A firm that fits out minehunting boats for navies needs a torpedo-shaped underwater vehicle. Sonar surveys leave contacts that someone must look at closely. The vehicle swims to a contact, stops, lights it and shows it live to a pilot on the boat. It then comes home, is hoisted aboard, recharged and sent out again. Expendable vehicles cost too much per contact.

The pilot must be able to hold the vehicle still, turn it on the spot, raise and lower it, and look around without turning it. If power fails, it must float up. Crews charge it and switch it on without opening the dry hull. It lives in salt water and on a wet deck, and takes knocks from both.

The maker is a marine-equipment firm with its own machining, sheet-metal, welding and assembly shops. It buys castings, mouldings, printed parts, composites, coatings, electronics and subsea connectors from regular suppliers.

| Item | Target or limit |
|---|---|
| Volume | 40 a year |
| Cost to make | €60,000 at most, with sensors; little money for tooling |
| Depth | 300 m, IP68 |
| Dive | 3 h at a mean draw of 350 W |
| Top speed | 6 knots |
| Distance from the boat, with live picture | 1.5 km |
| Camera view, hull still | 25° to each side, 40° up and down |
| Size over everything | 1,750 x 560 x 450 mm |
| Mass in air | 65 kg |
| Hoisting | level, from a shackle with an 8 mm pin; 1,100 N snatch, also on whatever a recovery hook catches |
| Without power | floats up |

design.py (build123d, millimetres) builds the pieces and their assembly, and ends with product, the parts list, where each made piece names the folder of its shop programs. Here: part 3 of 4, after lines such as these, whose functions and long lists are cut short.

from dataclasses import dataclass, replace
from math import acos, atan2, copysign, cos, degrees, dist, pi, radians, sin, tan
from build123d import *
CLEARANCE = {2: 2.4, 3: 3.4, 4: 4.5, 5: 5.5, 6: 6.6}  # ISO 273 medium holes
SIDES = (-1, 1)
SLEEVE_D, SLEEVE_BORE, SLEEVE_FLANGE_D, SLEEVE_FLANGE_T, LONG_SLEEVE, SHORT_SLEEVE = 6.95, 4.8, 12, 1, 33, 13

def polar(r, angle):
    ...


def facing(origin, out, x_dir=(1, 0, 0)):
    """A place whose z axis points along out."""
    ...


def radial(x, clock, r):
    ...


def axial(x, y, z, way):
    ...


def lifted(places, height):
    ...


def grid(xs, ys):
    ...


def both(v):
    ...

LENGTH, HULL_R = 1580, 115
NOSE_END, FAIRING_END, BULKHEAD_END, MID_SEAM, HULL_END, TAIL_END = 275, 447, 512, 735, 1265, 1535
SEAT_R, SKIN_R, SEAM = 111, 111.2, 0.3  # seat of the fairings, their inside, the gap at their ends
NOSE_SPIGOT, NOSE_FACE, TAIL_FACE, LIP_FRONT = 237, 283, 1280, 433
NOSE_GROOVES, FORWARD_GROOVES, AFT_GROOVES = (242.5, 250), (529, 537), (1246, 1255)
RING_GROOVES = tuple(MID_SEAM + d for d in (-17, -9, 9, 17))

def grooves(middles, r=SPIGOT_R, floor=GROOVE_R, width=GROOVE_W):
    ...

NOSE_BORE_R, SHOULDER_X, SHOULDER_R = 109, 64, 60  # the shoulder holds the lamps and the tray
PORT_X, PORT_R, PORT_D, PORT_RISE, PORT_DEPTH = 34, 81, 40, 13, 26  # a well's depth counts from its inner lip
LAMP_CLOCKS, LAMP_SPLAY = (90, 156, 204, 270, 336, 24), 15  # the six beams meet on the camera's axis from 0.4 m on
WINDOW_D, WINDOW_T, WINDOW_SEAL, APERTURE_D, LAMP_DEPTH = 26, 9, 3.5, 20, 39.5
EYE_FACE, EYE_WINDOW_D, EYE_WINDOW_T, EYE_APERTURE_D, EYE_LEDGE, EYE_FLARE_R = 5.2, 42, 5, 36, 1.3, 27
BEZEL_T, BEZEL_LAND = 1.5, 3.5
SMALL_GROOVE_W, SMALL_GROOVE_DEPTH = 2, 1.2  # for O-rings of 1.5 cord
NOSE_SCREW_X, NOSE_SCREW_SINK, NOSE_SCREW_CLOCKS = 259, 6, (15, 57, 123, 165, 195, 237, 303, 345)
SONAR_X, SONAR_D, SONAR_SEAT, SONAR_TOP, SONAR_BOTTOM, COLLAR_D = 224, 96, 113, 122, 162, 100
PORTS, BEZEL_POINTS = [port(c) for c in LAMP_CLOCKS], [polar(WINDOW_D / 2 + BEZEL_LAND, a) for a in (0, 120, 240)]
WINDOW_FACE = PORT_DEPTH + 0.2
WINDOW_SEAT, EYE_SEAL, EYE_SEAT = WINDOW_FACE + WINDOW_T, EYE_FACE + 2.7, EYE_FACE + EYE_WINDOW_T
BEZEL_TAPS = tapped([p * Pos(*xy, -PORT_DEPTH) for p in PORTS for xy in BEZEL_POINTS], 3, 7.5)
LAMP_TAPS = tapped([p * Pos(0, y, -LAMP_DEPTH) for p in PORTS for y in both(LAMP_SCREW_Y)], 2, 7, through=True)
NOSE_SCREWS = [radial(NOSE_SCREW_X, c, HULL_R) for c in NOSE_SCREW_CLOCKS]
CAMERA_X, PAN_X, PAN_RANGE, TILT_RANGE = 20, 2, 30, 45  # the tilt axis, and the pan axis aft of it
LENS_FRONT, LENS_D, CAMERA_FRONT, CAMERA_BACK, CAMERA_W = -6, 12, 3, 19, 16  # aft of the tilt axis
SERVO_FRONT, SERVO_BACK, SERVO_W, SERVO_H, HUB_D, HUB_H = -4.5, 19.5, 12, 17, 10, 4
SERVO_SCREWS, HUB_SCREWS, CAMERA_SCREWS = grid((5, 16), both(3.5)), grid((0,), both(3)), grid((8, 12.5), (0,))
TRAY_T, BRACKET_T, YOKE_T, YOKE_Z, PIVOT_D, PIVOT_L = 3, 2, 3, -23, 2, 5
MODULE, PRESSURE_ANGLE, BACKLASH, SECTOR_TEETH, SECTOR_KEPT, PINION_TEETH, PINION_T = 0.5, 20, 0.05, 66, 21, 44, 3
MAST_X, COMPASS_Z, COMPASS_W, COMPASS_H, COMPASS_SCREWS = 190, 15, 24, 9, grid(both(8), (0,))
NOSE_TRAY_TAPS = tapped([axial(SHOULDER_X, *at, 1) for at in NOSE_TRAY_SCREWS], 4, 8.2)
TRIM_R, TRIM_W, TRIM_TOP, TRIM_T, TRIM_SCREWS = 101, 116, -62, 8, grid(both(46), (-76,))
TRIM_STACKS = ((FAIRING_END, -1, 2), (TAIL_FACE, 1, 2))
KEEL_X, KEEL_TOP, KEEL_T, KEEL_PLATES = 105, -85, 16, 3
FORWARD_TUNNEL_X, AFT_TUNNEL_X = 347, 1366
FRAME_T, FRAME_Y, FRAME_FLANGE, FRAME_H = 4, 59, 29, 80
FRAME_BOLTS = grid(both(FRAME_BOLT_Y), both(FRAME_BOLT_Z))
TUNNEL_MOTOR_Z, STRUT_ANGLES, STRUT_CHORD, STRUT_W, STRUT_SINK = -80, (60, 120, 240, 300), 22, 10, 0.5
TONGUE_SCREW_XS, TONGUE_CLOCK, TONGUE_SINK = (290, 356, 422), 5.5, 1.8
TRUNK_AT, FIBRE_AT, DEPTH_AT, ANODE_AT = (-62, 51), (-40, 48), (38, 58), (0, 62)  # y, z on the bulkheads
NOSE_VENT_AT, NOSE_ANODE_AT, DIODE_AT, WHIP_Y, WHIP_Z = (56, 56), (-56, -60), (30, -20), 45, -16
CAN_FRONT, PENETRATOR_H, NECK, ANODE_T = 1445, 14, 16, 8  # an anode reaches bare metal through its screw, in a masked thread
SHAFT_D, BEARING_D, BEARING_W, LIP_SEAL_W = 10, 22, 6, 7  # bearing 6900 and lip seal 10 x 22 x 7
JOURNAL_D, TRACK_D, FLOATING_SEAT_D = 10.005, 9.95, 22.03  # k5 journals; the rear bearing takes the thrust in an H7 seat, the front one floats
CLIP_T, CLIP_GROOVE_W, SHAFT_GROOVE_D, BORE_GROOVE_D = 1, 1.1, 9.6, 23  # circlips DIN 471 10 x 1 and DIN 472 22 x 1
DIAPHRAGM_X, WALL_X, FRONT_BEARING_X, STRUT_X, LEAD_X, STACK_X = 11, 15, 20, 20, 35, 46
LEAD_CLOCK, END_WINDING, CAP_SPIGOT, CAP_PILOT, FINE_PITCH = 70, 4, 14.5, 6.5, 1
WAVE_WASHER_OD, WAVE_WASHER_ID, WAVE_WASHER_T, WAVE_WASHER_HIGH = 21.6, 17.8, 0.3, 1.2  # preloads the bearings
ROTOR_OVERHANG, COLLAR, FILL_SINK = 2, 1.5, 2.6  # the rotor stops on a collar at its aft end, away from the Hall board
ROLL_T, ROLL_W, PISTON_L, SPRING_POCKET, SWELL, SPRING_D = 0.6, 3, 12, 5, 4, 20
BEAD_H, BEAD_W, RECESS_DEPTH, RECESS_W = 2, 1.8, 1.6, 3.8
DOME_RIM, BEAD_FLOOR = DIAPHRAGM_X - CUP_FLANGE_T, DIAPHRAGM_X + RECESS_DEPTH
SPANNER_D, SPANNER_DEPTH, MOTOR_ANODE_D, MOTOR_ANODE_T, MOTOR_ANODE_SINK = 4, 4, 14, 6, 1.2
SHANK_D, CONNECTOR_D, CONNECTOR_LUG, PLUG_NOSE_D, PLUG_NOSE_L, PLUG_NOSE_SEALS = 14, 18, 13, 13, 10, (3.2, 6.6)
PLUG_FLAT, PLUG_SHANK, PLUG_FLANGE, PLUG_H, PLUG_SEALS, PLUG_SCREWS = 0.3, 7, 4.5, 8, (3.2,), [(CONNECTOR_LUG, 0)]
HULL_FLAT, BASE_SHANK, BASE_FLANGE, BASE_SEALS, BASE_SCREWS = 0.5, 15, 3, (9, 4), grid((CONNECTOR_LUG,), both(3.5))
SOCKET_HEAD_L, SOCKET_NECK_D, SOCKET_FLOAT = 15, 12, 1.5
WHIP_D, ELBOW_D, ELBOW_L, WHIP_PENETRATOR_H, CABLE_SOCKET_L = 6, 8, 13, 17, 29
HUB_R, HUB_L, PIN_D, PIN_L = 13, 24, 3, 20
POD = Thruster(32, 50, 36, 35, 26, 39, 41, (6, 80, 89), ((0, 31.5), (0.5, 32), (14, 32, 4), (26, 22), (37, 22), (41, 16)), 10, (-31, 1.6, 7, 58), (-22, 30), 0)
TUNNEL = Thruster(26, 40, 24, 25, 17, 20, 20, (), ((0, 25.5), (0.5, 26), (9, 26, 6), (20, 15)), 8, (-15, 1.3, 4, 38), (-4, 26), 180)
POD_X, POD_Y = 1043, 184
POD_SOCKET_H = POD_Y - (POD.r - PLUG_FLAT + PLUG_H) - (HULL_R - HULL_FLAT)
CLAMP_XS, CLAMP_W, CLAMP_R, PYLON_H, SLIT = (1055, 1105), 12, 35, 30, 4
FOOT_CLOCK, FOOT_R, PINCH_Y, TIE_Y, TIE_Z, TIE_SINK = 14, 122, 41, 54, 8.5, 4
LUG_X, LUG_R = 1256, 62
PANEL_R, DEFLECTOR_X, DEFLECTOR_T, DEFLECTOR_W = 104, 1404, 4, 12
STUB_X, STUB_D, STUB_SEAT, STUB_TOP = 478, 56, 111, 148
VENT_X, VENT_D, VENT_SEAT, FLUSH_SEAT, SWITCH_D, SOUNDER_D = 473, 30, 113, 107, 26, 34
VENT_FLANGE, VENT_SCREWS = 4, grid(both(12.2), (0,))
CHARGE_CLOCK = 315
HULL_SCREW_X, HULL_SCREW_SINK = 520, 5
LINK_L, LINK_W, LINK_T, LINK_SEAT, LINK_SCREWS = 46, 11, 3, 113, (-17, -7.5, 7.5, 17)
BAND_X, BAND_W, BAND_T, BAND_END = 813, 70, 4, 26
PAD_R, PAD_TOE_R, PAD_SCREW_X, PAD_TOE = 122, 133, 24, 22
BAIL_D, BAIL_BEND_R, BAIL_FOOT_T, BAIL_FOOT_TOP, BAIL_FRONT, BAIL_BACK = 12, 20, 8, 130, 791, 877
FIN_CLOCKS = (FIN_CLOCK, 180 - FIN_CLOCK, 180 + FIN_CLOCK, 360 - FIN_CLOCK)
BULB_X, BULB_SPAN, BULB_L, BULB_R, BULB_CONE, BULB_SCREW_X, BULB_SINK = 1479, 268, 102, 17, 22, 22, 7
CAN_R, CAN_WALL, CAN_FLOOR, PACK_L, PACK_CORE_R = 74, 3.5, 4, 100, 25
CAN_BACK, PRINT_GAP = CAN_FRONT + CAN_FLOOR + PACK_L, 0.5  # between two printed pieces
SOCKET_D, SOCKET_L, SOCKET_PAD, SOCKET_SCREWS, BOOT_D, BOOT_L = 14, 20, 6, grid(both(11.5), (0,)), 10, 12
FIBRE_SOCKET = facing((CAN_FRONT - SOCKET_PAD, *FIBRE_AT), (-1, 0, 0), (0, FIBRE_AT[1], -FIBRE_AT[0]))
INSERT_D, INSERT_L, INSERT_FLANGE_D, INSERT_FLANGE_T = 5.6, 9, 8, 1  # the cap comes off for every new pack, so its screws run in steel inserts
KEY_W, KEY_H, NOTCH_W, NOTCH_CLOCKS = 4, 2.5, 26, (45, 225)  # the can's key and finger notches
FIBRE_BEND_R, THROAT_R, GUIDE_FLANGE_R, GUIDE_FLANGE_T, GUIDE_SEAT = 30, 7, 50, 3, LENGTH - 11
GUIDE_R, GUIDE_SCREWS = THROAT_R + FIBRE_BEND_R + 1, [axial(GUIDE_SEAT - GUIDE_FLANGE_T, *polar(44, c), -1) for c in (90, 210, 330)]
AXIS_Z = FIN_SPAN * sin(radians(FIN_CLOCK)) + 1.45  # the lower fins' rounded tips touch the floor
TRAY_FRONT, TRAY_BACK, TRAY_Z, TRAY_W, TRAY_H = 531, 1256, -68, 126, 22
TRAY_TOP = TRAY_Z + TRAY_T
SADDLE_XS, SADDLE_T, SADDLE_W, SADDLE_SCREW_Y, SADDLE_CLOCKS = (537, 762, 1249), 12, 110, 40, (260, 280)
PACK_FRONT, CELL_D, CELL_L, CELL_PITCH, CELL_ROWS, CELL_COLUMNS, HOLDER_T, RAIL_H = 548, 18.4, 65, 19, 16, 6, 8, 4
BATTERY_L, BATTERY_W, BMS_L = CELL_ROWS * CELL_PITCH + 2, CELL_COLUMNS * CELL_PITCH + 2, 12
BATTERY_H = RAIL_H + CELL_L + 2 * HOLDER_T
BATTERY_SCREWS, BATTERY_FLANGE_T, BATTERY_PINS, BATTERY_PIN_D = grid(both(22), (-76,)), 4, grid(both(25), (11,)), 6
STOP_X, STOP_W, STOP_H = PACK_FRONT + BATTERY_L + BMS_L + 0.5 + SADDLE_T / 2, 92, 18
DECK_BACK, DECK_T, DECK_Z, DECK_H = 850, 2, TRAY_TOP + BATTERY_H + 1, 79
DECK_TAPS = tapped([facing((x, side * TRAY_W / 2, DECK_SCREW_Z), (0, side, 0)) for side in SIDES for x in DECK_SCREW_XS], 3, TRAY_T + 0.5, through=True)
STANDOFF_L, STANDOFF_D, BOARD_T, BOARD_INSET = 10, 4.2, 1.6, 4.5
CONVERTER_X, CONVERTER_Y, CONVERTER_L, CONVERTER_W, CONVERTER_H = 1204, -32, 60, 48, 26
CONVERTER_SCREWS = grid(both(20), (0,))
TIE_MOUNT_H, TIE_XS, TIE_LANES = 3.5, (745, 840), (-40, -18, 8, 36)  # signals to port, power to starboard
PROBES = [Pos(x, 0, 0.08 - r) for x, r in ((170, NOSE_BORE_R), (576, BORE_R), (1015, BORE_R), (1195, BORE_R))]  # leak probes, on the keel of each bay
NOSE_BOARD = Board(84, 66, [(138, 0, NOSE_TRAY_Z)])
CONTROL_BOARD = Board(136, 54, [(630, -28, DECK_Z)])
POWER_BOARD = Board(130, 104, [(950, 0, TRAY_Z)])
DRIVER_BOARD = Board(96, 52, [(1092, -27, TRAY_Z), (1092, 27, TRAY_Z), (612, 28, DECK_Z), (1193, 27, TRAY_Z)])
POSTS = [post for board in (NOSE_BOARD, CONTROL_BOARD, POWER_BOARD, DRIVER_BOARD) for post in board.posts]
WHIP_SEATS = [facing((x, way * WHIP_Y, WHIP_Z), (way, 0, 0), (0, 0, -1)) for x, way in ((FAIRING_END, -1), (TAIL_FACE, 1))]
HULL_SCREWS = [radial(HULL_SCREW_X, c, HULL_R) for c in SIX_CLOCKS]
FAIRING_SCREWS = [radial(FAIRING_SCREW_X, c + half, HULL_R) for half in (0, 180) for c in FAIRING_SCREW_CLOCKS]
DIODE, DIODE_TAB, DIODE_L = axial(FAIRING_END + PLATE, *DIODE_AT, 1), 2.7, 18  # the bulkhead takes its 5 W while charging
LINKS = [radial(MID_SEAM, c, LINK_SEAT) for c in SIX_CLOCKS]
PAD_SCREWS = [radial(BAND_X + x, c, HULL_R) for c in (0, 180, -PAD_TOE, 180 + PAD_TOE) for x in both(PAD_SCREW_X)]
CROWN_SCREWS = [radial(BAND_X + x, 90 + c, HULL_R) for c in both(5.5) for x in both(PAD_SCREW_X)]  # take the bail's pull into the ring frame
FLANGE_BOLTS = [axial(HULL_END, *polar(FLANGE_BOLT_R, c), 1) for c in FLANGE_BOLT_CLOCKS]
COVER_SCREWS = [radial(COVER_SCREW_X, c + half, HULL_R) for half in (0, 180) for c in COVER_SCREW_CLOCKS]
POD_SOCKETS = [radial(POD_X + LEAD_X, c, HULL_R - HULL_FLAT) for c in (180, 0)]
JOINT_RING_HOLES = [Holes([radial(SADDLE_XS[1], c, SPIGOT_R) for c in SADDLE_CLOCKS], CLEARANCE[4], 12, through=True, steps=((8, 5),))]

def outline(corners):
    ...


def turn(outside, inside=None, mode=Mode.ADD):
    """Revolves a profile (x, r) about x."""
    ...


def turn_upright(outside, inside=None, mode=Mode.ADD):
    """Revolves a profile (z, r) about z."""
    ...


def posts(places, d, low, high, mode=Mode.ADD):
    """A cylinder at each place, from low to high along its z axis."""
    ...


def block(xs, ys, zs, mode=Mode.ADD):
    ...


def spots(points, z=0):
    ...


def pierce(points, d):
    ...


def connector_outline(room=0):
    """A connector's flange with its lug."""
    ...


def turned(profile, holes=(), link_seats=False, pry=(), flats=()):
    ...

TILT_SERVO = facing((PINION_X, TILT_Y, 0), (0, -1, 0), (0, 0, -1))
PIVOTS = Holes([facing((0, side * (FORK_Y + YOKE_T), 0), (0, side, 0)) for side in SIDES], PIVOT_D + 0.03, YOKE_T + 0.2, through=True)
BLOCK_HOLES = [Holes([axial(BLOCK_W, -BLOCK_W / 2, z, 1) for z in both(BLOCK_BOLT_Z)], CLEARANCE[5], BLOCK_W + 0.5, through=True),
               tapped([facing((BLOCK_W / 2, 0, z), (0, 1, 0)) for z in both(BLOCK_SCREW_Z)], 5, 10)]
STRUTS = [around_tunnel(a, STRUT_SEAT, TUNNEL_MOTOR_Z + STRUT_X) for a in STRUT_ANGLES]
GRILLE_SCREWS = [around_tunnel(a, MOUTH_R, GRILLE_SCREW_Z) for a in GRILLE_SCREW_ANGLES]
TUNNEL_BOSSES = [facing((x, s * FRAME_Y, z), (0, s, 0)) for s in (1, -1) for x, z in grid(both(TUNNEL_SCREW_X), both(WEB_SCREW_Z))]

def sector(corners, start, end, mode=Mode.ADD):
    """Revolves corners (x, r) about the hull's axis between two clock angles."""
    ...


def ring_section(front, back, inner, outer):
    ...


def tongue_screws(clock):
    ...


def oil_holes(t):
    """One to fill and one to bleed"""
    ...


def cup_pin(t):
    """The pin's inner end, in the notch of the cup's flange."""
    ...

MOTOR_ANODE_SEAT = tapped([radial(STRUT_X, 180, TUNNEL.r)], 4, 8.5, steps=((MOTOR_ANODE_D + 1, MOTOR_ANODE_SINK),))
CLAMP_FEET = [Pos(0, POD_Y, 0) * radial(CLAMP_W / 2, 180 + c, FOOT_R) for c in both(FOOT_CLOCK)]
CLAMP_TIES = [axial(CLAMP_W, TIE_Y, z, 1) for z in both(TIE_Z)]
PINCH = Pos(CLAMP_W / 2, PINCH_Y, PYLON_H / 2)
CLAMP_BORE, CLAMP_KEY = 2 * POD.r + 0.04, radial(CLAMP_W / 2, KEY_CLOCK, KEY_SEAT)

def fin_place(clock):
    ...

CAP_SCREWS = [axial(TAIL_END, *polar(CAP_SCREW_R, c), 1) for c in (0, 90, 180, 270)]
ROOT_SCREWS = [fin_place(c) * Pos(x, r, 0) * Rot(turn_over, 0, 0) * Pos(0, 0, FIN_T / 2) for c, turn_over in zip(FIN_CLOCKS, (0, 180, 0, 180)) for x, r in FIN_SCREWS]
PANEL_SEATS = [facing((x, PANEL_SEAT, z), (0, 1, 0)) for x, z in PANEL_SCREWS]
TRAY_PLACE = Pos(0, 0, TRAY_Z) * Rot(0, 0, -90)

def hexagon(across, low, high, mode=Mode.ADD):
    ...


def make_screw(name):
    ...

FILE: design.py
def make_ring(bore, outside, height):
    with BuildPart() as ring:
        turn_upright([(0, outside / 2), (height, outside / 2)], [(0, bore / 2), (height, bore / 2)])
    return ring.part


def raceway(r):
    """Where a bearing's rings meet. The balls are drawn in one with the outer ring"""
    return [(0, r), (BEARING_W / 2 - 1, r), (BEARING_W / 2 - 0.6, r - 0.5), (BEARING_W / 2 + 0.6, r - 0.5), (BEARING_W / 2 + 1, r), (BEARING_W, r)]


def make_bearing_inner_ring():
    with BuildPart() as ring:
        turn_upright(raceway(6.9), [(0, SHAFT_D / 2), (BEARING_W, SHAFT_D / 2)])
    return ring.part


def make_bearing_outer_ring():
    with BuildPart() as ring:
        turn_upright([(0, BEARING_D / 2), (BEARING_W, BEARING_D / 2)], raceway(7))
    return ring.part


def make_o_ring(bore, cord):
    with BuildPart() as ring:
        Torus((bore + cord) / 2, cord / 2)
    return ring.part


def waved_circle(radius):
    wave = (WAVE_WASHER_HIGH - WAVE_WASHER_T) / 2
    return Edge.make_spline([(*polar(radius, a), wave + wave * cos(radians(3 * a))) for a in range(0, 360, 10)], periodic=True)


def make_wave_washer():
    with BuildPart() as washer:
        sheet = Face.make_surface_from_curves(waved_circle(WAVE_WASHER_ID / 2), waved_circle(WAVE_WASHER_OD / 2))  # the waved underside
        extrude(sheet, amount=WAVE_WASHER_T, dir=(0, 0, 1))
    return washer.part


def make_locknut():
    with BuildPart() as nut:
        hexagon(13, 0, 6.8)
        turn_upright([(6.8, 6.1), (9.2, 5.2)])
        posts([Pos()], 8, -1, 10, Mode.SUBTRACT)
    return nut.part


def make_pin(d, length):
    with BuildPart() as pin:
        turn_upright([(0, 0.4 * d), (0.1 * d, d / 2), (length - 0.1 * d, d / 2), (length, 0.4 * d)])
    return pin.part


def make_circlip(groove_d, width, lug, eye_d, gap):
    """width and lug stand out from the groove's floor: outward on a shaft, and inward in a bore, where they are negative."""
    floor, reach = groove_d / 2, groove_d / 2 + lug
    eye = reach - copysign(eye_d, lug)
    with BuildPart() as clip:
        with BuildSketch():
            Circle(max(floor, reach))
            Circle(min(floor, reach), mode=Mode.SUBTRACT)
            Rectangle(gap + 4 * eye_d, groove_d, align=(Align.CENTER, Align.MAX), mode=Mode.INTERSECT)
        extrude(amount=CLIP_T)
        inner, outer = sorted((floor, floor + width))
        turn_upright([(0, outer), (CLIP_T, outer)], [(0, inner), (CLIP_T, inner)])
        block(both(gap / 2), (-groove_d, 0), (0, CLIP_T), Mode.SUBTRACT)
        posts(spots([(x, -(eye ** 2 - x ** 2) ** 0.5) for x in both(gap / 2 + eye_d)]), eye_d, 0, CLIP_T, Mode.SUBTRACT)
    return clip.part


def make_lip_seal():
    with BuildPart() as seal:
        turn_upright([(0, 10.6), (0.7, 11), (6.3, 11), (LIP_SEAL_W, 10.6)], [(0, 6.5), (2, 6.4), (5, TRACK_D / 2 - 0.02), (6.6, 6.6), (6.6, 7.5), (2, 7.2), (2, 9.3), (LIP_SEAL_W, 9.3)])
    return seal.part


def make_diaphragm(t):
    """Its fold rolls between the piston and the cup, and its bead seals in the housing's recess."""
    rim, web, top, fold, piston = t.bore + RECESS_W - 0.4, BEAD_FLOOR - ROLL_T, BEAD_FLOOR - BEAD_H, t.crown - 5.5, t.bore - ROLL_W
    with BuildPart() as diaphragm:
        turn([(top, rim, 0.8), (top, rim - BEAD_W, 0.8), (web, rim - BEAD_W), (web, t.bore, 0.5), (fold, t.bore, 1.4), (fold, piston, 1.4), (t.crown, piston, 1.5), (t.crown, 0)],
             [(BEAD_FLOOR, rim), (BEAD_FLOOR, t.bore - ROLL_T, 1.1), (fold + ROLL_T, t.bore - ROLL_T, 0.8), (fold + ROLL_T, piston + ROLL_T, 0.8),
              (t.crown + ROLL_T, piston + ROLL_T, 2.1), (t.crown + ROLL_T, 0)])
    return diaphragm.part


def make_stator(t):
    with BuildPart() as stator:
        turn([(STACK_X, t.stator / 2), (STACK_X + t.stack, t.stator / 2)], [(STACK_X, t.gap_d / 2), (STACK_X + t.stack, t.gap_d / 2)])
        coils = (STACK_X - END_WINDING, STACK_X + t.stack + END_WINDING)
        turn([(x, t.stator / 2 - 2.2, 1) for x in coils], [(x, t.gap_d / 2 + 1.3, 1) for x in coils])
        sector(ring_section(coils[0] - 1.2, coils[0] + 0.2, 11.6, t.stator / 2 - 3.5), -50, 50)  # Hall sensor board
        sector(ring_section(LEAD_X - 3, coils[0] + 0.5, t.lead_r - 2.5, t.lead_r + 2.5), LEAD_CLOCK - 15, LEAD_CLOCK)  # where the leads start
    return stator.part


def make_rotor(t):
    with BuildPart() as rotor:
        turn([(x, t.gap_d / 2 - 0.6) for x in t.rotor], [(x, t.rotor_bore / 2) for x in t.rotor])
    return rotor.part


def make_penetrator(thread, neck, cable_d=0):
    with BuildPart() as penetrator:
        turn_upright([(-neck, thread / 2), (0, thread / 2), (0, thread / 2 + 1.5), (PENETRATOR_H, thread / 2 + 1.5, 2)])
        hexagon(thread + 4, 0, 6)
        if cable_d:
            posts([Pos()], cable_d, -neck - 1, PENETRATOR_H + 1, Mode.SUBTRACT)
    return penetrator.part


def connector(shank, seals, flange, screws):
    """A flange with a lug, over a shank with O-ring grooves."""
    r = SHANK_D / 2 - 0.03
    with BuildPart() as body:
        turn_upright([(-shank, r - 0.5), (0.5 - shank, r), *grooves([-z for z in seals], r, SHANK_D / 2 - SMALL_GROOVE_DEPTH, SMALL_GROOVE_W), (0, r)])
        extrude(connector_outline(), flange)
        posts(spots(screws), 3.2, 0, flange, Mode.SUBTRACT)
    return body.part


def make_motor_plug():
    top, r = PLUG_H + PLUG_NOSE_L, PLUG_NOSE_D / 2
    with BuildPart() as plug:
        add(connector(PLUG_SHANK, PLUG_SEALS, PLUG_FLANGE, PLUG_SCREWS))
        posts([Pos()], CONNECTOR_D - 0.4, PLUG_FLANGE, PLUG_H)
        turn_upright([(PLUG_H, r), *grooves([PLUG_H + z for z in PLUG_NOSE_SEALS], r, r - SMALL_GROOVE_DEPTH, SMALL_GROOVE_W), (top - 1, r), (top, r - 1)])
    return plug.part


def socket_mouth(z, way):
    r = PLUG_NOSE_D / 2 + 0.02
    turn_upright([(z, r + 1), (z + way * 1.7, r), (z + way * (PLUG_NOSE_L + 0.5), r)], mode=Mode.SUBTRACT)


def make_pod_socket():
    return connector(BASE_SHANK, BASE_SEALS, BASE_FLANGE, BASE_SCREWS)


def make_pod_socket_neck():
    with BuildPart() as rubber:
        posts([Pos()], SOCKET_NECK_D, BASE_FLANGE, POD_SOCKET_H - SOCKET_HEAD_L)
    return rubber.part


def make_pod_socket_head():
    with BuildPart() as head:
        posts([Pos()], CONNECTOR_D - 0.4, POD_SOCKET_H - SOCKET_HEAD_L, POD_SOCKET_H)
        socket_mouth(POD_SOCKET_H, -1)
    return head.part


def elbow(top, angle):
    """Where a whip leaves a moulding of that height."""
    return facing((*polar(ELBOW_L, angle), top - ELBOW_D / 2 - 0.5), (*polar(1, angle), 0), (0, 0, 1))


SOCKET_ELBOW, PENETRATOR_ELBOW = elbow(CABLE_SOCKET_L, 90), elbow(WHIP_PENETRATOR_H, 180)


def make_cable_socket():
    with BuildPart() as cable_socket:
        turn_upright([(0, CONNECTOR_D / 2), (CABLE_SOCKET_L, CONNECTOR_D / 2, 2)])
        posts([SOCKET_ELBOW], ELBOW_D, -ELBOW_L, 0)
        socket_mouth(0, 1)
    return cable_socket.part


def make_motor_penetrator():
    """It is pushed straight in and its screws clock it, so that the whip is never twisted."""
    r = CONNECTOR_D / 2 - 0.2
    with BuildPart() as penetrator:
        add(connector(BASE_SHANK, BASE_SEALS, BASE_FLANGE, BASE_SCREWS))
        turn_upright([(BASE_FLANGE, r), (WHIP_PENETRATOR_H, r, 2)])
        posts([PENETRATOR_ELBOW], ELBOW_D, -ELBOW_L, 0)
    return penetrator.part


def make_tail_insert():
    """Its knurls melt into the nylon and aren't drawn"""
    with BuildPart() as insert:
        turn_upright([(-INSERT_L, INSERT_D / 2), (-INSERT_FLANGE_T, INSERT_D / 2), (-INSERT_FLANGE_T, INSERT_FLANGE_D / 2), (0, INSERT_FLANGE_D / 2)], [(-INSERT_L, 2), (0, 2)])
    return insert.part


def make_camera_window():
    r = EYE_WINDOW_D / 2 - 0.03
    return turned(([(0, r - 0.3), (0.3, r), (EYE_WINDOW_T - 1, r), (EYE_WINDOW_T, r - 0.4)], None))


def make_compass():
    with BuildPart() as compass:
        block(both(COMPASS_W / 2), both(COMPASS_W / 2), (0, COMPASS_H))
        fillet(compass.edges().filter_by(Axis.Z), 2)
        posts(spots(COMPASS_SCREWS), 3, 0, 7, Mode.SUBTRACT)
    return compass.part


def make_diode():
    """A TO-220 case, insulated all round, with its legs cropped."""
    with BuildPart() as diode:
        block((-3.2, 3.5), both(5), (0, DIODE_TAB))
        block((3.5, 12.5), both(5), (0, 4.6))
        for y in both(2.54):
            block((12.5, DIODE_L), (y - 0.4, y + 0.4), (DIODE_TAB, DIODE_TAB + 0.5))
        posts([Pos()], 3.2, 0, DIODE_TAB, Mode.SUBTRACT)
    return diode.part


def make_motor_anode():
    with BuildPart() as anode:
        turn_upright([(-6, 2), (0, 2), (0, MOTOR_ANODE_D / 2), (MOTOR_ANODE_T, MOTOR_ANODE_D / 2, 2.5)])
        hexagon(4, MOTOR_ANODE_T - 3, MOTOR_ANODE_T, Mode.SUBTRACT)
    return anode.part


def make_hull_fitting(thread, neck, d, height, key=0, pins=0):
    """A round unit on a threaded neck. It comes with an O-ring in its seat, which isn't drawn"""
    with BuildPart() as fitting:
        turn_upright([(-neck, thread / 2), (0, thread / 2), (0, d / 2), (height, d / 2, 1.5)])
        if key:
            hexagon(key, height - 4, height, Mode.SUBTRACT)
        if pins:  # holes for a face spanner
            posts(spots(grid(both(pins / 2), (0,)), height), 3, -SPANNER_DEPTH, 0, Mode.SUBTRACT)
    return fitting.part


def make_vent_valve():
    with BuildPart() as valve:
        turn_upright([(-NECK, 6), (0, 6), (0, VENT_D / 2), (VENT_FLANGE, VENT_D / 2, 0.5), (VENT_FLANGE, 10), (10, 10, 1.5)])
        hexagon(6, 5, 10, Mode.SUBTRACT)
        posts(spots(VENT_SCREWS), 2, 0, VENT_FLANGE, Mode.SUBTRACT)
    return valve.part


def make_sonar_head():
    top, bottom = SONAR_TOP - SONAR_SEAT, SONAR_BOTTOM - SONAR_SEAT
    with BuildPart() as head:
        turn_upright([(-13, 8), (0, 8), (0, 14), (top, 14), (top, SONAR_D / 2), (bottom, SONAR_D / 2, 4)])
    return head.part


def make_anode():
    with BuildPart() as anode:
        turn_upright([(0, 16), (ANODE_T, 15, 3)], [(0, 2.75), (ANODE_T, 2.75)])
    return anode.part


def make_servo_case():
    with BuildPart() as case:
        extrude(outline([(SERVO_FRONT, -SERVO_W / 2, 5.5), (SERVO_BACK, -SERVO_W / 2, 1.5), (SERVO_BACK, SERVO_W / 2, 1.5), (SERVO_FRONT, SERVO_W / 2, 5.5)]), -SERVO_H)
        chamfer(case.edges().group_by(Axis.Z)[0], 0.5)
        posts([Pos()], 6, -6, 0, Mode.SUBTRACT)
        posts(spots(SERVO_SCREWS, -SERVO_H), 2, 0, 7, Mode.SUBTRACT)
    return case.part


def make_servo_output():
    with BuildPart() as output:
        turn_upright([(-6, 2.98), (0.3, 2.98), (0.3, HUB_D / 2), (HUB_H, HUB_D / 2)])
        posts(spots(HUB_SCREWS), 2, 0.3, HUB_H, Mode.SUBTRACT)
    return output.part


def make_camera():
    with BuildPart() as camera:
        block((CAMERA_FRONT, CAMERA_BACK), both(CAMERA_W / 2), both(CAMERA_W / 2))
        fillet(camera.edges().filter_by(Axis.X), 2)
        turn([(LENS_FRONT, LENS_D / 2), (CAMERA_FRONT, LENS_D / 2)], [(LENS_FRONT, 5), (LENS_FRONT + 1, 4), (LENS_FRONT + 0.5, 0), (CAMERA_FRONT, 0)])
        posts([radial(x, c, CAMERA_W / 2) for c in (0, 180) for x, _ in CAMERA_SCREWS], 2, -4, 0, Mode.SUBTRACT)
    return camera.part


def cell_places():
    return spots(grid([1 + CELL_PITCH * (k + 0.5) for k in range(CELL_ROWS)], [CELL_PITCH * (k + 0.5 - CELL_COLUMNS / 2) for k in range(CELL_COLUMNS)]))


def make_battery():
    """96 cells between two holders, on two rails, with the management board across the aft end and the sockets and a pull forward."""
    flange = TRAY_FRONT - PACK_FRONT
    with BuildPart() as battery:
        for z in (RAIL_H, BATTERY_H - HOLDER_T):
            block((0, BATTERY_L), both(BATTERY_W / 2), (z, z + HOLDER_T))
        for side in SIDES:
            block((0, BATTERY_L), (side * 45, side * 55), (0, RAIL_H))
        block((BATTERY_L, BATTERY_L + BMS_L), both(BATTERY_W / 2 - 8), (RAIL_H, BATTERY_H))
        posts(cell_places(), CELL_D, RAIL_H + HOLDER_T, BATTERY_H - HOLDER_T)
        block((-4, 0), (14, 56), (RAIL_H, BATTERY_H))
        block((flange, 0), both(30), (RAIL_H, RAIL_H + HOLDER_T))
        block((flange - BATTERY_FLANGE_T, flange), both(30), (-17, 40))
        block((flange - BATTERY_FLANGE_T, flange), both(24), (14, 33), Mode.SUBTRACT)
        posts([axial(flange, y, z - TRAY_TOP, -1) for y, z in BATTERY_SCREWS], CLEARANCE[5], 0, BATTERY_FLANGE_T, Mode.SUBTRACT)
        posts([axial(BATTERY_L + BMS_L, *at, 1) for at in BATTERY_PINS], BATTERY_PIN_D, 0, 10)
    return battery.part


def make_fibre_converter():
    with BuildPart() as converter:
        block(both(CONVERTER_L / 2), both(CONVERTER_W / 2), (0, CONVERTER_H))
        fillet(converter.edges().filter_by(Axis.X), 2)
        posts(spots(CONVERTER_SCREWS), 3, 0, 7, Mode.SUBTRACT)
    return converter.part


def make_leak_probe():
    with BuildPart() as probe:
        block(both(9), both(4), (0, 4))
    return probe.part


def make_tie_mount():
    with BuildPart() as mount:
        block(both(6.25), both(6.25), (0, 1))
        block(both(3), both(2.5), (1, TIE_MOUNT_H))
        block(both(1.7), both(3), (1, 2.5), Mode.SUBTRACT)
    return mount.part


def make_fibre_pack():
    front = CAN_FRONT + CAN_FLOOR
    with BuildPart() as pack:
        turn([(front, CAN_R - CAN_WALL - 0.3, 1), (CAN_BACK, CAN_R - CAN_WALL - 0.3, 1)],
             [(front, PACK_CORE_R), (CAN_BACK - 32, PACK_CORE_R), (CAN_BACK - 13, THROAT_R - 0.5, FIBRE_BEND_R), (CAN_BACK, THROAT_R - 0.5)])  # its payout funnel
        block((front, CAN_BACK), both(KEY_W / 2 + SEAM), (CAN_R - CAN_WALL - KEY_H - PRINT_GAP, CAN_R), Mode.SUBTRACT)
        posts([axial(front, *FIBRE_AT, -1)], BOOT_D, -1, BOOT_L)  # its plug
    return pack.part


def make_fibre_socket():
    mouth = -SOCKET_PAD - CAN_FLOOR
    with BuildPart() as fibre_socket:
        with BuildSketch():
            SlotOverall(31, SOCKET_D + 2)
            pierce(SOCKET_SCREWS, 3.5)
        extrude(amount=2)
        turn_upright([(mouth + 0.5, SOCKET_D / 2), (mouth + SOCKET_L, SOCKET_D / 2, 3)])
        turn_upright([(mouth, BOOT_D / 2 + 1.8), (mouth + 2, BOOT_D / 2 + 0.05), (mouth + BOOT_L, BOOT_D / 2 + 0.05)], mode=Mode.SUBTRACT)
    return fibre_socket.part


# Where the copies stand, about the hull's axis

HULL = Pos(0, 0, AXIS_Z)
HERE, OVER, ABOUT, ALONG = Pos(), Rot(180, 0, 0), Rot(0, 0, 180), Rot(0, 90, 0)
PYLONS = [roll * Pos(0, -POD_Y, 0) for roll in (HERE, OVER)]  # port, starboard
TUNNELS = [Pos(FORWARD_TUNNEL_X, 0, 0), Pos(AFT_TUNNEL_X, 0, 0) * ABOUT]
POD_MOTORS = [p * Pos(POD_X, 0, 0) for p in PYLONS]
TUNNEL_MOTORS = [p * facing((0, 0, TUNNEL_MOTOR_Z), (0, 1, 0), (0, 0, 1)) for p in TUNNELS]
MOTORS = [*((p, POD) for p in POD_MOTORS), *((p, TUNNEL) for p in TUNNEL_MOTORS)]
CLAMPS = [p * at for p in PYLONS for at in (Pos(CLAMP_XS[0], 0, 0), Pos(CLAMP_XS[1] + CLAMP_W, 0, 0) * Rot(0, 180, 0))]
GIMBAL = Pos(CAMERA_X, 0, 0)
SERVOS = [GIMBAL * Pos(PAN_X, 0, YOKE_Z - HUB_H), GIMBAL * TILT_SERVO]
HUBS = [SERVOS[0], SERVOS[1] * Rot(0, 0, 180 / PINION_TEETH)]  # a gap of the pinion faces the sector
CHEEKS = [GIMBAL * radial(0, c, CAMERA_W / 2) for c in (180, 0)]
COMPASS = axial(MAST_X - TRAY_T, 0, COMPASS_Z, -1)
MOTOR_PLUGS = [p * t.plug for p, t in MOTORS]
ANODES = [axial(FAIRING_END, *ANODE_AT, -1), axial(TAIL_FACE, *ANODE_AT, 1), axial(NOSE_FACE, *NOSE_ANODE_AT, 1)]
VENTS = [radial(VENT_X, 180, VENT_SEAT), axial(NOSE_FACE, *NOSE_VENT_AT, 1)]  # one for each dry room
BLOCKS = [roll * Pos(NOSE_FACE, FRAME_Y, 0) for roll in (HERE, OVER)]
PADS = [Pos(BAND_X, 0, 0) * side for side in (HERE, ABOUT)]
BULBS = [fin_place(c) * Pos(BULB_X, BULB_SPAN, 0) * up * half for c, up in zip(FIN_CLOCKS[2:], (OVER, HERE)) for half in (HERE, Rot(0, 180, 0))]
BATTERY, CONVERTER = Pos(PACK_FRONT, 0, TRAY_TOP), Pos(CONVERTER_X, CONVERTER_Y, TRAY_TOP)
LAMPS = lifted(PORTS, -LAMP_DEPTH)
TIES = [*(("Deck", p) for p in spots(grid(TIE_XS, TIE_LANES), DECK_Z + DECK_T)), *(("Nose shell", radial(112, clock, NOSE_BORE_R - 0.2) * OVER) for clock in LAMP_CLOCKS[1::3]),
        *(("Deck", p) for p in spots(grid((676,), TIE_LANES[2:]), DECK_Z + DECK_T)),
        *(("Main tray", facing((x, side * TRAY_W / 2, TRAY_Z + 14), (0, side, 0))) for x, side in ((950, -1), (1085, -1), (1076, 1))),
        *(("Deck", facing((x, TRAY_W / 2 + DECK_T, 10), (0, 1, 0))) for x in (580, 710, 840))]
TIE_MOUNTS = [place for _, place in TIES]
KEY_PAIR, LEAK_PAIR = axial(PACK_FRONT + 2, 0.5, DECK_Z + DECK_T + 2.5, 1), axial(1215, -TRAY_W / 2 - 2.5, TRAY_Z + 17, -1) * Rot(0, 0, 90)
WASHER_T = 1.6
BASES, POD_SOCKET_PARTS = POD_SOCKETS + WHIP_SEATS, ("Pod socket", "Pod socket neck", "Pod socket head")
PANEL_POSTS = [roll * seat for roll in (HERE, OVER) for seat in PANEL_SEATS]
CAN_EARS, CAP_WELLS = [axial(CAN_FRONT + SHORT_SLEEVE, *at, 1) for at in FRAME_BOLTS], lifted(CAP_SCREWS, SHORT_SLEEVE)


def within(frames, places):
    return [frame * place for frame in frames for place in places]


def on_shafts(station):
    return [p * Pos(station(t), 0, 0) * ALONG for p, t in MOTORS]


AT = {
    **{name: [HERE] for name in ("Nose shell", "Nose bulkhead", "Forward bulkhead", "Battery hull", "Joint ring", "Aft hull", "Aft bulkhead",
                                 "Camera ring", "Nose tray", "Band", "Bail", "Fibre can", "Fibre pack", "Fibre guide", "Tail cap", "Forward float", "Tail float")},
    "Hull O-ring": [Pos(x, 0, 0) * ALONG for x in (*NOSE_GROOVES, *FORWARD_GROOVES, *RING_GROOVES, *AFT_GROOVES)],

    "Joint link": LINKS,
    "Link screw": within(LINKS, spots(grid(LINK_SCREWS, (0,)), LINK_T)),
    "Nose screw": lifted(NOSE_SCREWS, -NOSE_SCREW_SINK),
    "Hull screw": lifted(HULL_SCREWS, -HULL_SCREW_SINK),
    "Flange screw": lifted(FLANGE_BOLTS, TAIL_FACE - HULL_END),
    "Camera window": [Pos(EYE_FACE, 0, 0)],
    "Port window": within(PORTS, [Pos(0, 0, -WINDOW_FACE) * ALONG]),
    "Camera window O-ring": [Pos(EYE_SEAL, 0, 0) * ALONG],
    "Port O-ring": lifted(PORTS, -WINDOW_FACE - WINDOW_SEAL),
    "Port bezel": lifted(PORTS, -PORT_DEPTH),
    "Bezel screw": lifted(BEZEL_TAPS.places, BEZEL_T),
    "Lamp board": LAMPS,
    "Lamp screw": lifted(LAMP_TAPS.places, BOARD_T),
    "Sonar collar": [Pos(SONAR_X, 0, 0)],
    "Sonar head": [radial(SONAR_X, 270, SONAR_SEAT)],
    "Nose tray screw": lifted(NOSE_TRAY_TAPS.places, TRAY_T),
    "Servo case": SERVOS,
    "Servo output": HUBS,
    "Servo screw": [p * at * OVER for p, t in zip(SERVOS, (TRAY_T, YOKE_T)) for at in spots(SERVO_SCREWS, -SERVO_H - t)],
    "Gimbal screw": [*within(HUBS, spots(HUB_SCREWS, HUB_H + BRACKET_T)), *within(CHEEKS, spots(CAMERA_SCREWS, BRACKET_T))],
    "Pan yoke": [GIMBAL],
    "Camera arm": CHEEKS[:1],
    "Tilt sector": CHEEKS[1:],
    "Tilt pinion": [HUBS[1] * Pos(0, 0, HUB_H + BRACKET_T) * axial(PINION_T, 0, 0, 1).inverse()],
    "Pivot pin": within([GIMBAL], lifted(PIVOTS.places, -PIVOT_L)),
    "Compass": [COMPASS],
    "Compass screw": [COMPASS * at * OVER for at in spots(COMPASS_SCREWS, -TRAY_T)],
    "Camera": [GIMBAL],
    "Trim weight": [axial(x + out * TRIM_T * (k + (out < 0)), 0, 0, 1) for x, out, count in TRIM_STACKS for k in range(count)],
    "Trim screw": [axial(x + out * TRIM_T * count, *at, out) for x, out, count in TRIM_STACKS for at in TRIM_SCREWS],
    "Keel plate": [axial(KEEL_X + k * KEEL_T, 0, 0, 1) for k in range(KEEL_PLATES)],
    "Core frame": [radial(0, c, FRAME_Y) for c in (0, 180)],
    "Tail frame": [radial(0, c, FRAME_Y) for c in (0, 180)],
    "Frame block": BLOCKS,
    "Block screw": within(BLOCKS, BLOCK_HOLES[0].places),
    "Frame screw": [*within(BLOCKS, lifted(BLOCK_HOLES[1].places, FRAME_T)), *(axial(x + way * FRAME_T, *at, way) for x, way in ((FAIRING_END, -1), (TAIL_FACE, 1)) for at in FRAME_BOLTS)],
    "Tunnel": TUNNELS,
    "Grille": TUNNELS,
    "Tunnel screw": within(TUNNELS, lifted(TUNNEL_BOSSES, FRAME_T)),
    "Grille screw": within(TUNNELS, GRILLE_SCREWS),
    "Long sleeve": within(within(TUNNELS, STRUTS) + PANEL_POSTS, [ALONG.inverse()]),
    "Short sleeve": within(CAN_EARS + CAP_WELLS, [ALONG.inverse()]),
    "Strut screw": within(TUNNELS, lifted(STRUTS, SLEEVE_FLANGE_T)),
    "Fairing half": [HERE, OVER],
    "Tongue screw": lifted(tongue_screws(180) + tongue_screws(0), -TONGUE_SINK),
    "Fairing screw": FAIRING_SCREWS + COVER_SCREWS,
    "Transponder": [radial(STUB_X, 90, STUB_SEAT)],
    "Vent valve": VENTS,
    "Vent screw": within(VENTS, spots(VENT_SCREWS, VENT_FLANGE)),
    "Key switch": [radial(VENT_X, 0, FLUSH_SEAT)],
    "Charge socket": [radial(VENT_X, CHARGE_CLOCK, FLUSH_SEAT)],
    "Charge diode": [DIODE],
    "Diode screw": lifted([DIODE], DIODE_TAB),
    "Echo sounder": [radial(STUB_X, 270, FLUSH_SEAT)],
    "Depth sensor": [axial(FAIRING_END, *DEPTH_AT, -1)],
    "Penetrator": [axial(NOSE_FACE, *TRUNK_AT, 1), axial(FAIRING_END, *TRUNK_AT, -1)],
    "Motor penetrator": WHIP_SEATS,
    "Motor plug": MOTOR_PLUGS,
    **{name: POD_SOCKETS for name in POD_SOCKET_PARTS},
    "Cable socket": lifted(MOTOR_PLUGS[2:], PLUG_H),
    "Plug O-ring": [p * Pos(0, 0, PLUG_H + z) for p in MOTOR_PLUGS for z in PLUG_NOSE_SEALS],
    "Connector O-ring": [p * Pos(0, 0, -z) for seats, seals in ((MOTOR_PLUGS, PLUG_SEALS), (BASES, BASE_SEALS)) for p in seats for z in seals],
    "Connector screw": within(MOTOR_PLUGS, spots(PLUG_SCREWS, PLUG_FLANGE)) + within(BASES, spots(BASE_SCREWS, BASE_FLANGE)),
    "Fibre socket": [FIBRE_SOCKET],
    "Socket screw": within([FIBRE_SOCKET], spots(SOCKET_SCREWS, 2)),
    "Fibre penetrator": [axial(TAIL_FACE, *FIBRE_AT, 1)],
    "Anode": ANODES,
    "Anode screw": lifted(ANODES, ANODE_T),
    "Motor anode": within(TUNNEL_MOTORS, lifted(MOTOR_ANODE_SEAT.places, -MOTOR_ANODE_SINK)),  # the nylon tunnels insulate these motors from the hull
    **{f"Pod {name}": POD_MOTORS for name in ("housing", "cap", "dome", "shaft", "stator", "rotor", "cup", "diaphragm")},
    **{f"Tunnel {name}": TUNNEL_MOTORS for name in ("motor housing", "motor cap", "motor dome", "shaft", "stator", "rotor", "cup", "diaphragm")},
    "Cup pin": [p * cup_pin(t) for p, t in MOTORS],
    "Pod piston": within(POD_MOTORS, [Pos(POD.skirt, 0, 0)]),
    "Tunnel piston": within(TUNNEL_MOTORS, [Pos(TUNNEL.skirt, 0, 0)]),
    "Pod spring": on_shafts(lambda t: t.spring[0])[:2],
    "Tunnel spring": on_shafts(lambda t: t.spring[0])[2:],
    "Oil plug": [p * at for p, t in MOTORS for at in lifted(oil_holes(t).places, -FILL_SINK)],
    "Pod O-ring": on_shafts(lambda t: t.seal)[:2],
    "Tunnel O-ring": on_shafts(lambda t: t.seal)[2:],
    "Wave washer": on_shafts(lambda t: FRONT_BEARING_X - WAVE_WASHER_HIGH),
    **{f"Bearing {ring} ring": on_shafts(lambda t: FRONT_BEARING_X) + on_shafts(lambda t: t.rear_bearing) for ring in ("inner", "outer")},
    "Bore circlip": on_shafts(lambda t: t.rear_bearing - CLIP_T),
    "Shaft circlip": on_shafts(lambda t: t.rear_bearing + BEARING_W),
    "Shaft seal": within(on_shafts(lambda t: t.end - 0.5), [OVER]),
    "Drive pin": [p * Pos(t.pin, 0, -PIN_L / 2) for p, t in MOTORS],
    "Propeller bush": [p * Pos(t.hub, 0, 0) for p, t in MOTORS],
    "Port propeller": [POD_MOTORS[0] * Pos(POD.hub, 0, 0)],
    "Starboard propeller": [POD_MOTORS[1] * Pos(POD.hub, 0, 0)],
    "Tunnel propeller": within(TUNNEL_MOTORS, [Pos(TUNNEL.hub, 0, 0)]),
    "Shaft washer": on_shafts(lambda t: t.hub + HUB_L),
    "Shaft locknut": on_shafts(lambda t: t.hub + HUB_L + WASHER_T),
    "Pylon clamp": CLAMPS,
    "Key screw": within(CLAMPS, [CLAMP_KEY]),
    "Pinch screw": within(CLAMPS, [PINCH]),
    "Foot screw": within(CLAMPS, CLAMP_FEET),
    "Pylon screw": within(CLAMPS, lifted(CLAMP_TIES, -TIE_SINK)),
    **{name: PYLONS for name in ("Pylon nose", "Pylon filler", "Duct")},
    "Line deflector": [radial(0, c, 0) for c in (180, 0)],
    "Deflector screw": [radial(x, c, r + DEFLECTOR_T) for c in (180, 0) for x, r in ((LUG_X, POD_Y + LUG_R), (DEFLECTOR_X, PANEL_R))],
    "Bail foot": [radial(0, 180, -BAIL_FOOT_T / 2)],
    "Cradle pad": PADS,
    "Pad washer": lifted(PAD_SCREWS, PAD_R - HULL_R),
    "Pad screw": lifted(PAD_SCREWS, PAD_R + WASHER_T - HULL_R),
    "Crown screw": lifted(CROWN_SCREWS, BAND_T),
    "Can screw": lifted(CAN_EARS, SLEEVE_FLANGE_T),
    "Starboard side panel": [HERE],
    "Port side panel": [OVER],
    "Panel screw": lifted(PANEL_POSTS, SLEEVE_FLANGE_T),
    "Upper fin": [fin_place(c) for c in FIN_CLOCKS[:2]],
    "Lower fin": [fin_place(c) for c in FIN_CLOCKS[2:]],
    "Fin screw": ROOT_SCREWS,
    "Bulb half": BULBS,
    "Bulb screw": within(BULBS, [Pos(-BULB_SCREW_X, 0, BULB_R - BULB_SINK)]),
    "Tail cover": [HERE, OVER],
    "Tail insert": CAP_SCREWS,
    "Tail cap screw": lifted(CAP_WELLS, SLEEVE_FLANGE_T),
    "Guide screw": GUIDE_SCREWS,
    "Main tray": [TRAY_PLACE],
    "Tray saddle": [Pos(x, 0, 0) for x in SADDLE_XS],
    "Tray screw": [*spots(grid(SADDLE_XS, both(SADDLE_SCREW_Y)), TRAY_TOP), *(Pos(STOP_X, y, TRAY_Z) * OVER for y in both(SADDLE_SCREW_Y))],
    "Saddle screw": lifted(JOINT_RING_HOLES[0].places, -JOINT_RING_HOLES[0].steps[0][1]),
    "Battery": [BATTERY],
    "Battery stop": [Pos(STOP_X, 0, TRAY_TOP)],
    "Battery screw": [axial(TRAY_FRONT - BATTERY_FLANGE_T, *at, -1) for at in BATTERY_SCREWS],
    "Deck": [Pos(0, 0, DECK_Z) * Rot(0, 0, -90)],
    "Deck screw": lifted(DECK_TAPS.places, DECK_T),
    "Standoff": [Pos(*post) for post in POSTS],
    "Board screw": [Pos(x, y, z + STANDOFF_L + BOARD_T) for x, y, z in POSTS],
    "Nose board": NOSE_BOARD.places,
    "Control board": CONTROL_BOARD.places,
    "Power board": POWER_BOARD.places,
    "Driver board": DRIVER_BOARD.places,
    "Fibre converter": [CONVERTER],
    "Converter screw": [CONVERTER * p * OVER for p in spots(CONVERTER_SCREWS, -TRAY_T)],
    "Tie mount": TIE_MOUNTS,
    "Leak probe": PROBES,
}

# Screws are A4 stainless steel. Dry ones in metal, and wet ones in sleeves, are set with thread lock. The other wet ones in aluminium are set in
# conductive zinc paste, on masked seats and threads: they bond the hull sections to the anodes, the clamps to the hull by the foot screws, and the
# pods to the clamps by the key screws, under 1 ohm in all. Band, links and bezels are bedded on sealant.
SCREWS = {
    "Link screw": "ISO7380 M4x8", "Nose screw": "ISO4762 M5x14", "Hull screw": "ISO4762 M5x12", "Flange screw": "ISO4762 M4x25",
    "Bezel screw": "ISO7380 M3x8", "Lamp screw": "ISO4762 M2x6", "Nose tray screw": "ISO4762 M4x10", "Servo screw": "ISO4762 M2x8",
    "Gimbal screw": "ISO4762 M2x5", "Trim screw": "ISO4017 M5x25",
    "Socket screw": "TAPPING 2.9x9.5", "Crown screw": "ISO7380 M6x12", "Frame screw": "ISO4762 M5x12", "Tunnel screw": "TAPPING 4.2x16",
    "Grille screw": "TAPPING 2.9x9.5", "Strut screw": "ISO4762 M4x40", "Tongue screw": "TAPPING 4.8x16", "Fairing screw": "ISO7380 M4x12",
    "Anode screw": "ISO4017 M5x16", "Pinch screw": "ISO4762 M4x25", "Foot screw": "ISO4762 M6x14", "Pylon screw": "TAPPING 4.2x19",
    "Deflector screw": "TAPPING 4.2x16", "Pad screw": "ISO4762 M6x16", "Can screw": "ISO4762 M4x20", "Panel screw": "ISO4762 M4x40",
    "Fin screw": "TAPPING 4.8x19", "Bulb screw": "ISO4762 M4x20", "Tail cap screw": "ISO4762 M4x20", "Tray screw": "ISO7380 M4x10",
    "Saddle screw": "ISO4762 M4x16", "Deck screw": "ISO7380 M3x6", "Board screw": "ISO7380 M3x8", "Converter screw": "ISO7380 M3x8",
    "Block screw": "ISO4762 M5x25", "Battery screw": "ISO4762 M5x14", "Connector screw": "ISO4762 M3x8", "Compass screw": "ISO7380 M3x8",
    "Diode screw": "ISO7380 M3x8", "Guide screw": "TAPPING 2.9x9.5", "Key screw": "ISO4762 M3x6", "Vent screw": "ISO4762 M2x3"}


def placed(name, piece):
    return [HULL * place * piece for place in AT[name]]


def screws(name):
    return placed(name, make_screw(SCREWS[name]))


def point(place, x=0, y=0, z=0):
    """A point of that place, in the product's frame."""
    return [round(v, 3) for v in (HULL * place * Pos(x, y, z)).position]


def way(place, x=0, y=0, z=0):
    return [round(v, 5) for v in (place * Pos(x, y, z)).position - place.position]


def copies(name, *numbers):
    return [f"{name}-{n}" for n in numbers or range(1, len(AT[name]) + 1)]


def lot(k, count):
    """The copy numbers of the k-th set of count."""
    return range((k - 1) * count + 1, k * count + 1)


def fit(name, *numbers, out=(0, 0, 1), travel=45):
    """Steps that put these copies in, each from the direction out of its own frame."""
    steps = {}
    for n in numbers or range(1, len(AT[name]) + 1):
        steps.setdefault(tuple(way(AT[name][n - 1], *out)), []).append(f"{name}-{n}")
    return [{"put": names, "from": list(direction), "travel": travel} for direction, names in steps.items()]


def unit(name, first, steps, direction, travel):
    """A sub-assembly that is built aside on the copy first, and then put in."""
    return [{"group": name, "steps": [{"put": [first]}, *steps]}, {"put": [f"@{name}"], "from": list(direction), "travel": travel}]


FORE, AFT, UP, DOWN = (-1, 0, 0), (1, 0, 0), (0, 0, 1), (0, 0, -1)
THRUSTERS = ("port thruster", "starboard thruster", "forward tunnel thruster", "aft tunnel thruster")
PROPELLERS = ("Port propeller-1", "Starboard propeller-1", "Tunnel propeller-1", "Tunnel propeller-2")


def motor_part(k, part):
    """The copy of that part in thruster k (1 to 4)."""
    return f"Pod {part}-{k}" if k < 3 else f"Tunnel {'motor ' * (part in ('housing', 'cap', 'dome'))}{part}-{k - 2}"


def motor_steps(k):
    aft, fore = way(MOTORS[k - 1][0], 1), way(MOTORS[k - 1][0], -1)
    put = lambda direction, *names: {"put": list(names), "from": direction, "travel": 130}
    bearing = lambda direction, n: put(direction, f"Bearing inner ring-{n}", f"Bearing outer ring-{n}")
    # The shaft is pressed into the rear bearing against a sleeve on the inner ring, before the seal goes in. The front bearing then slides into the housing.
    rotor = unit(f"rotor {k}", motor_part(k, "shaft"), [put(fore, motor_part(k, "rotor")), bearing(fore, k)], fore, 130)
    cartridge = [put(fore, motor_part(k, "O-ring")), bearing(fore, k + 4), put(fore, f"Bore circlip-{k}"), *rotor, put(aft, f"Shaft circlip-{k}"), put(aft, f"Shaft seal-{k}")]
    seals = [*fit("Connector O-ring", k, out=DOWN), *fit("Plug O-ring", *lot(k, 2))]
    compensator = [put(aft, motor_part(k, part)) for part in ("spring", "piston", "diaphragm")]  # its fold is laid in plain view
    # The stator's leads are drawn out through the plug's bore and soldered to it there; their slack is laid round the wall as the plug goes in.
    return [put(aft, f"Wave washer-{k}"), put(aft, motor_part(k, "stator")),
            *unit(f"motor plug {k}", f"Motor plug-{k}", seals, way(MOTOR_PLUGS[k - 1], *UP), 30), *fit("Connector screw", k),
            *unit(f"motor cap {k}", motor_part(k, "cap"), cartridge, aft, 130),
            *fit("Cup pin", k, travel=10), *unit(f"compensator {k}", motor_part(k, "cup"), compensator, fore, 130), put(fore, motor_part(k, "dome")),
            *fit("Oil plug", *lot(k, 2)),  # the closed motor is leak-tested and filled under vacuum; the oil isn't drawn
            *fit("Drive pin", k, travel=25)]


def propeller_steps(k):
    return [*unit(f"propeller {k}", PROPELLERS[k - 1], fit("Propeller bush", k, out=FORE), way(MOTORS[k - 1][0], 1), 100), *fit("Shaft washer", k), *fit("Shaft locknut", k)]


def base_steps(k, name, parts):
    """A pod socket (1, 2) or a whip's penetrator (3, 4), with its O-rings and screws."""
    return [{"group": name, "steps": [{"put": parts}, *fit("Connector O-ring", *lot(k + 2, 2), out=DOWN)]},
            {"put": [f"@{name}"], "from": way(BASES[k - 1], *UP), "travel": 30}, *fit("Connector screw", *lot(k + 2, 2))]


def pod_steps(k):
    outboard = way(PYLONS[k - 1], 0, -1)
    steps = [*motor_steps(k),
             *unit(f"front clamp {k}", f"Pylon clamp-{2 * k - 1}", [*fit("Pylon nose", k, out=FORE), *fit("Pylon screw", *lot(2 * k - 1, 2))], FORE, 90),
             *unit(f"aft clamp {k}", f"Pylon clamp-{2 * k}", [*fit("Duct", k, out=AFT), *fit("Pylon screw", *lot(2 * k, 2))], AFT, 140),
             *fit("Pylon filler", k, out=(0, 1, 0), travel=70), *fit("Key screw", *lot(k, 2), travel=15), *fit("Pinch screw", *lot(k, 2)), *propeller_steps(k)]
    return [*base_steps(k, f"pod socket {k}", [f"{name}-{k}" for name in POD_SOCKET_PARTS]),
            *unit(f"pod {k}", f"Pod housing-{k}", steps, outboard, 60), *fit("Foot screw", *lot(k, 4), travel=20)]  # the pod plugs in as it is bolted on


def tunnel_steps(k, frame, direction):
    motor = unit(f"tunnel motor {k}", f"Tunnel motor housing-{k}", [*motor_steps(k + 2), *fit("Motor anode", k), *propeller_steps(k + 2)], UP, 230)
    steps = [*motor, *fit("Long sleeve", *lot(k, 4), out=AFT), *fit("Strut screw", *lot(k, 4)), *fit("Grille", k), *fit("Grille screw", *lot(k, 2)),
             *fit(frame), *fit("Tunnel screw", *lot(k, 8))]
    # The socket hangs on its whip until the tunnel is bolted on. Then it is led down beside the anode, and pushed home through the tunnel's wall.
    moves = ((0, 0, 22.6), (-65, 0, 0), (0, -35, 0), (-110, 0, 0))
    return [*base_steps(k + 2, f"whip {k + 2}", copies("Motor penetrator", k)),
            *unit(f"tunnel {k}", f"Tunnel-{k}", steps, direction, 60), *fit("Frame screw", *lot(k + 1, 4), travel=45),
            {"put": copies("Cable socket", k), "path": [way(MOTOR_PLUGS[k + 1], *move) for move in moves]}]


def panel_steps(side, k):
    fins, bulb = ((1, 4), 2) if k == 1 else ((2, 3), 1)
    steps = [*fit("Tail insert", 2 * k - 1), *fit("Long sleeve", *lot(k + 2, 4), out=AFT),
             *fit("Upper fin", k, out=UP if k == 1 else DOWN), *fit("Lower fin", bulb, out=DOWN if k == 1 else UP),
             *fit("Fin screw", *lot(fins[0], 4), *lot(fins[1], 4)), *fit("Bulb half", *lot(bulb, 2)), *fit("Bulb screw", *lot(bulb, 2))]
    return [*unit(f"{side} fins", f"{side} side panel-1", steps, way(AT[f"{side} side panel"][0], 0, 1), 100), *fit("Panel screw", *lot(k, 4))]


def poured(name):
    return [{"put": copies(name), "in_place": "poured"}]


def camera_steps():
    servo = lambda k: [f"Servo case-{k}", f"Servo output-{k}"]
    tilt = [{"put": servo(2)}, *fit("Tilt pinion", out=AFT), *fit("Gimbal screw", 3, 4)]
    return [{"put": servo(1), "from": list(UP), "travel": 30}, *fit("Servo screw", *lot(1, 4)), *fit("Pan yoke"), *fit("Gimbal screw", 1, 2),
            *unit("camera", "Camera-1", [*fit("Camera arm"), *fit("Tilt sector"), *fit("Gimbal screw", *lot(2, 4))], UP, 40), *fit("Pivot pin", travel=8),
            {"group": "tilt servo", "steps": tilt}, {"put": ["@tilt servo"], "from": list(AFT), "travel": 25}, *fit("Servo screw", *lot(2, 4))]


def trim_steps(k):
    before, (_, out, count) = sum(stack[2] for stack in TRIM_STACKS[:k - 1]), TRIM_STACKS[k - 1]
    return [*(step for n in range(count) for step in fit("Trim weight", before + n + 1, out=(0, 0, out))), *fit("Trim screw", *lot(k, 2))]


def assembly_order():
    # O-rings are stretched over their spigots into the grooves, where the steps push them straight on
    # Motor caps and domes are screwed in with thread lock and the camera ring dry, where the steps push them straight in
    chassis = [{"put": ["Main tray-1"]}, *fit("Standoff", *(n for n, post in enumerate(POSTS, 1) if post[2] == TRAY_Z), out=DOWN),
               *fit("Tray saddle", out=DOWN), *fit("Tray screw", *lot(1, 6)), *fit("Battery stop"), *fit("Tray screw", 7, 8),
               *unit("deck", "Deck-1", fit("Standoff", *(n for n, post in enumerate(POSTS, 1) if post[2] == DECK_Z), out=DOWN), UP, 30), *fit("Deck screw"),
               *fit("Control board"), *fit("Power board"), *fit("Driver board"), *fit("Board screw", *range(5, len(POSTS) + 1)),
               *fit("Fibre converter"), *fit("Converter screw"), *fit("Tie mount", *(n for n, (under, _) in enumerate(TIES, 1) if under != "Nose shell"))]
    hull = [*unit("joint ring", "Joint ring-1", [*fit("Hull O-ring", 5, 6, out=DOWN), *fit("Hull O-ring", 7, 8)], AFT, 580), *fit("Saddle screw"),
            *unit("battery hull", "Battery hull-1", fit("Leak probe", 2), FORE, 240), *unit("aft hull", "Aft hull-1", fit("Leak probe", 3, 4), AFT, 550),
            *fit("Joint link"), *fit("Link screw"),
            *unit("lifting band", "Band-1", [*fit("Bail foot", out=(0, 1, 0)), *fit("Bail")], AFT, 560), *fit("Crown screw"), *pod_steps(1), *pod_steps(2),
            *fit("Battery", out=FORE, travel=380), *fit("Battery screw")]
    camera = [*fit("Standoff", *lot(1, 4), out=DOWN), *fit("Nose board"), *fit("Board screw", *lot(1, 4)), *fit("Compass"), *fit("Compass screw"), *camera_steps()]
    keel = [{"put": [copy], "path": [[0, 0, 30], [200, 0, 0]]} for copy in copies("Keel plate")]
    shell = [*keel, *fit("Lamp board"), *fit("Lamp screw"), *fit("Tie mount", 9, 10), *fit("Leak probe", 1),
             *(step for k in range(1, 7) for step in unit(f"window {k}", f"Port window-{k}", fit("Port O-ring", k), way(PORTS[k - 1], 0, 0, 1), 30)),
             *fit("Camera window O-ring", out=DOWN), *fit("Camera window", out=FORE), *fit("Camera ring", out=FORE), *fit("Port bezel"), *fit("Bezel screw"),
             *unit("camera tray", "Nose tray-1", camera, AFT, 280), *fit("Nose tray screw"), *fit("Sonar collar", out=DOWN), *fit("Sonar head")]
    nose_bulkhead = [*fit("Hull O-ring", 1, 2, out=DOWN), *fit("Penetrator", 1), *fit("Vent valve", 2), *fit("Vent screw", 3, 4), *fit("Anode", 3), *fit("Anode screw", 3),
                     *fit("Frame block", out=AFT), *fit("Block screw")]
    forward = [*fit("Hull O-ring", 3, 4), *fit("Penetrator", 2), *fit("Depth sensor"), *fit("Transponder"), *fit("Vent valve", 1), *fit("Vent screw", 1, 2),
               *fit("Key switch"), *fit("Charge socket"), *fit("Charge diode"), *fit("Diode screw"), *fit("Echo sounder"),
               *fit("Anode", 1), *fit("Anode screw", 1), *trim_steps(1), *tunnel_steps(1, "Core frame", FORE),
               *unit("nose bulkhead", "Nose bulkhead-1", nose_bulkhead, FORE, 60), *fit("Frame screw", *lot(1, 4))]
    aft = [*fit("Hull O-ring", 9, 10, out=DOWN), *fit("Fibre penetrator"), *fit("Anode", 2), *fit("Anode screw", 2), *trim_steps(2),
           *tunnel_steps(2, "Tail frame", AFT), *unit("fibre can", "Fibre can-1", [*fit("Short sleeve", *lot(1, 4), out=AFT), *fit("Fibre socket"), *fit("Socket screw")], AFT, 45),
           *fit("Can screw"), *fit("Fibre pack", out=AFT, travel=120)]
    nose = [*unit("forward section", "Forward bulkhead-1", forward, FORE, 45), *fit("Hull screw"), *unit("nose shell", "Nose shell-1", shell, FORE, 280),
            *fit("Nose screw"), *unit("upper fairing", "Fairing half-1", poured("Forward float"), UP, 140), *fit("Fairing half", 2, travel=140),
            *fit("Tongue screw"), *fit("Fairing screw", *lot(1, 8))]
    tail = [*unit("aft section", "Aft bulkhead-1", aft, AFT, 45), *fit("Flange screw", travel=28), *panel_steps("Starboard", 1), *panel_steps("Port", 2),
            *unit("upper cover", "Tail cover-1", [*fit("Tail insert", 2), *poured("Tail float")], UP, 160), *unit("lower cover", "Tail cover-2", fit("Tail insert", 4), DOWN, 160),
            *fit("Fairing screw", *lot(3, 4)),
            *unit("tail cap", "Tail cap-1", [*fit("Short sleeve", *lot(2, 4), out=AFT), *fit("Fibre guide", out=FORE), *fit("Guide screw")], AFT, 60),
            *fit("Tail cap screw"), *fit("Line deflector"), *fit("Deflector screw")]
    return [*chassis, *hull, *nose, *tail, *fit("Cradle pad", out=(0, 1, 0)), *fit("Pad washer"), *fit("Pad screw")]


def thread(male, d, pitch, start, end):
    return {"male": male, "d": d, "pitch": pitch, "from": list(start), "to": list(end)}
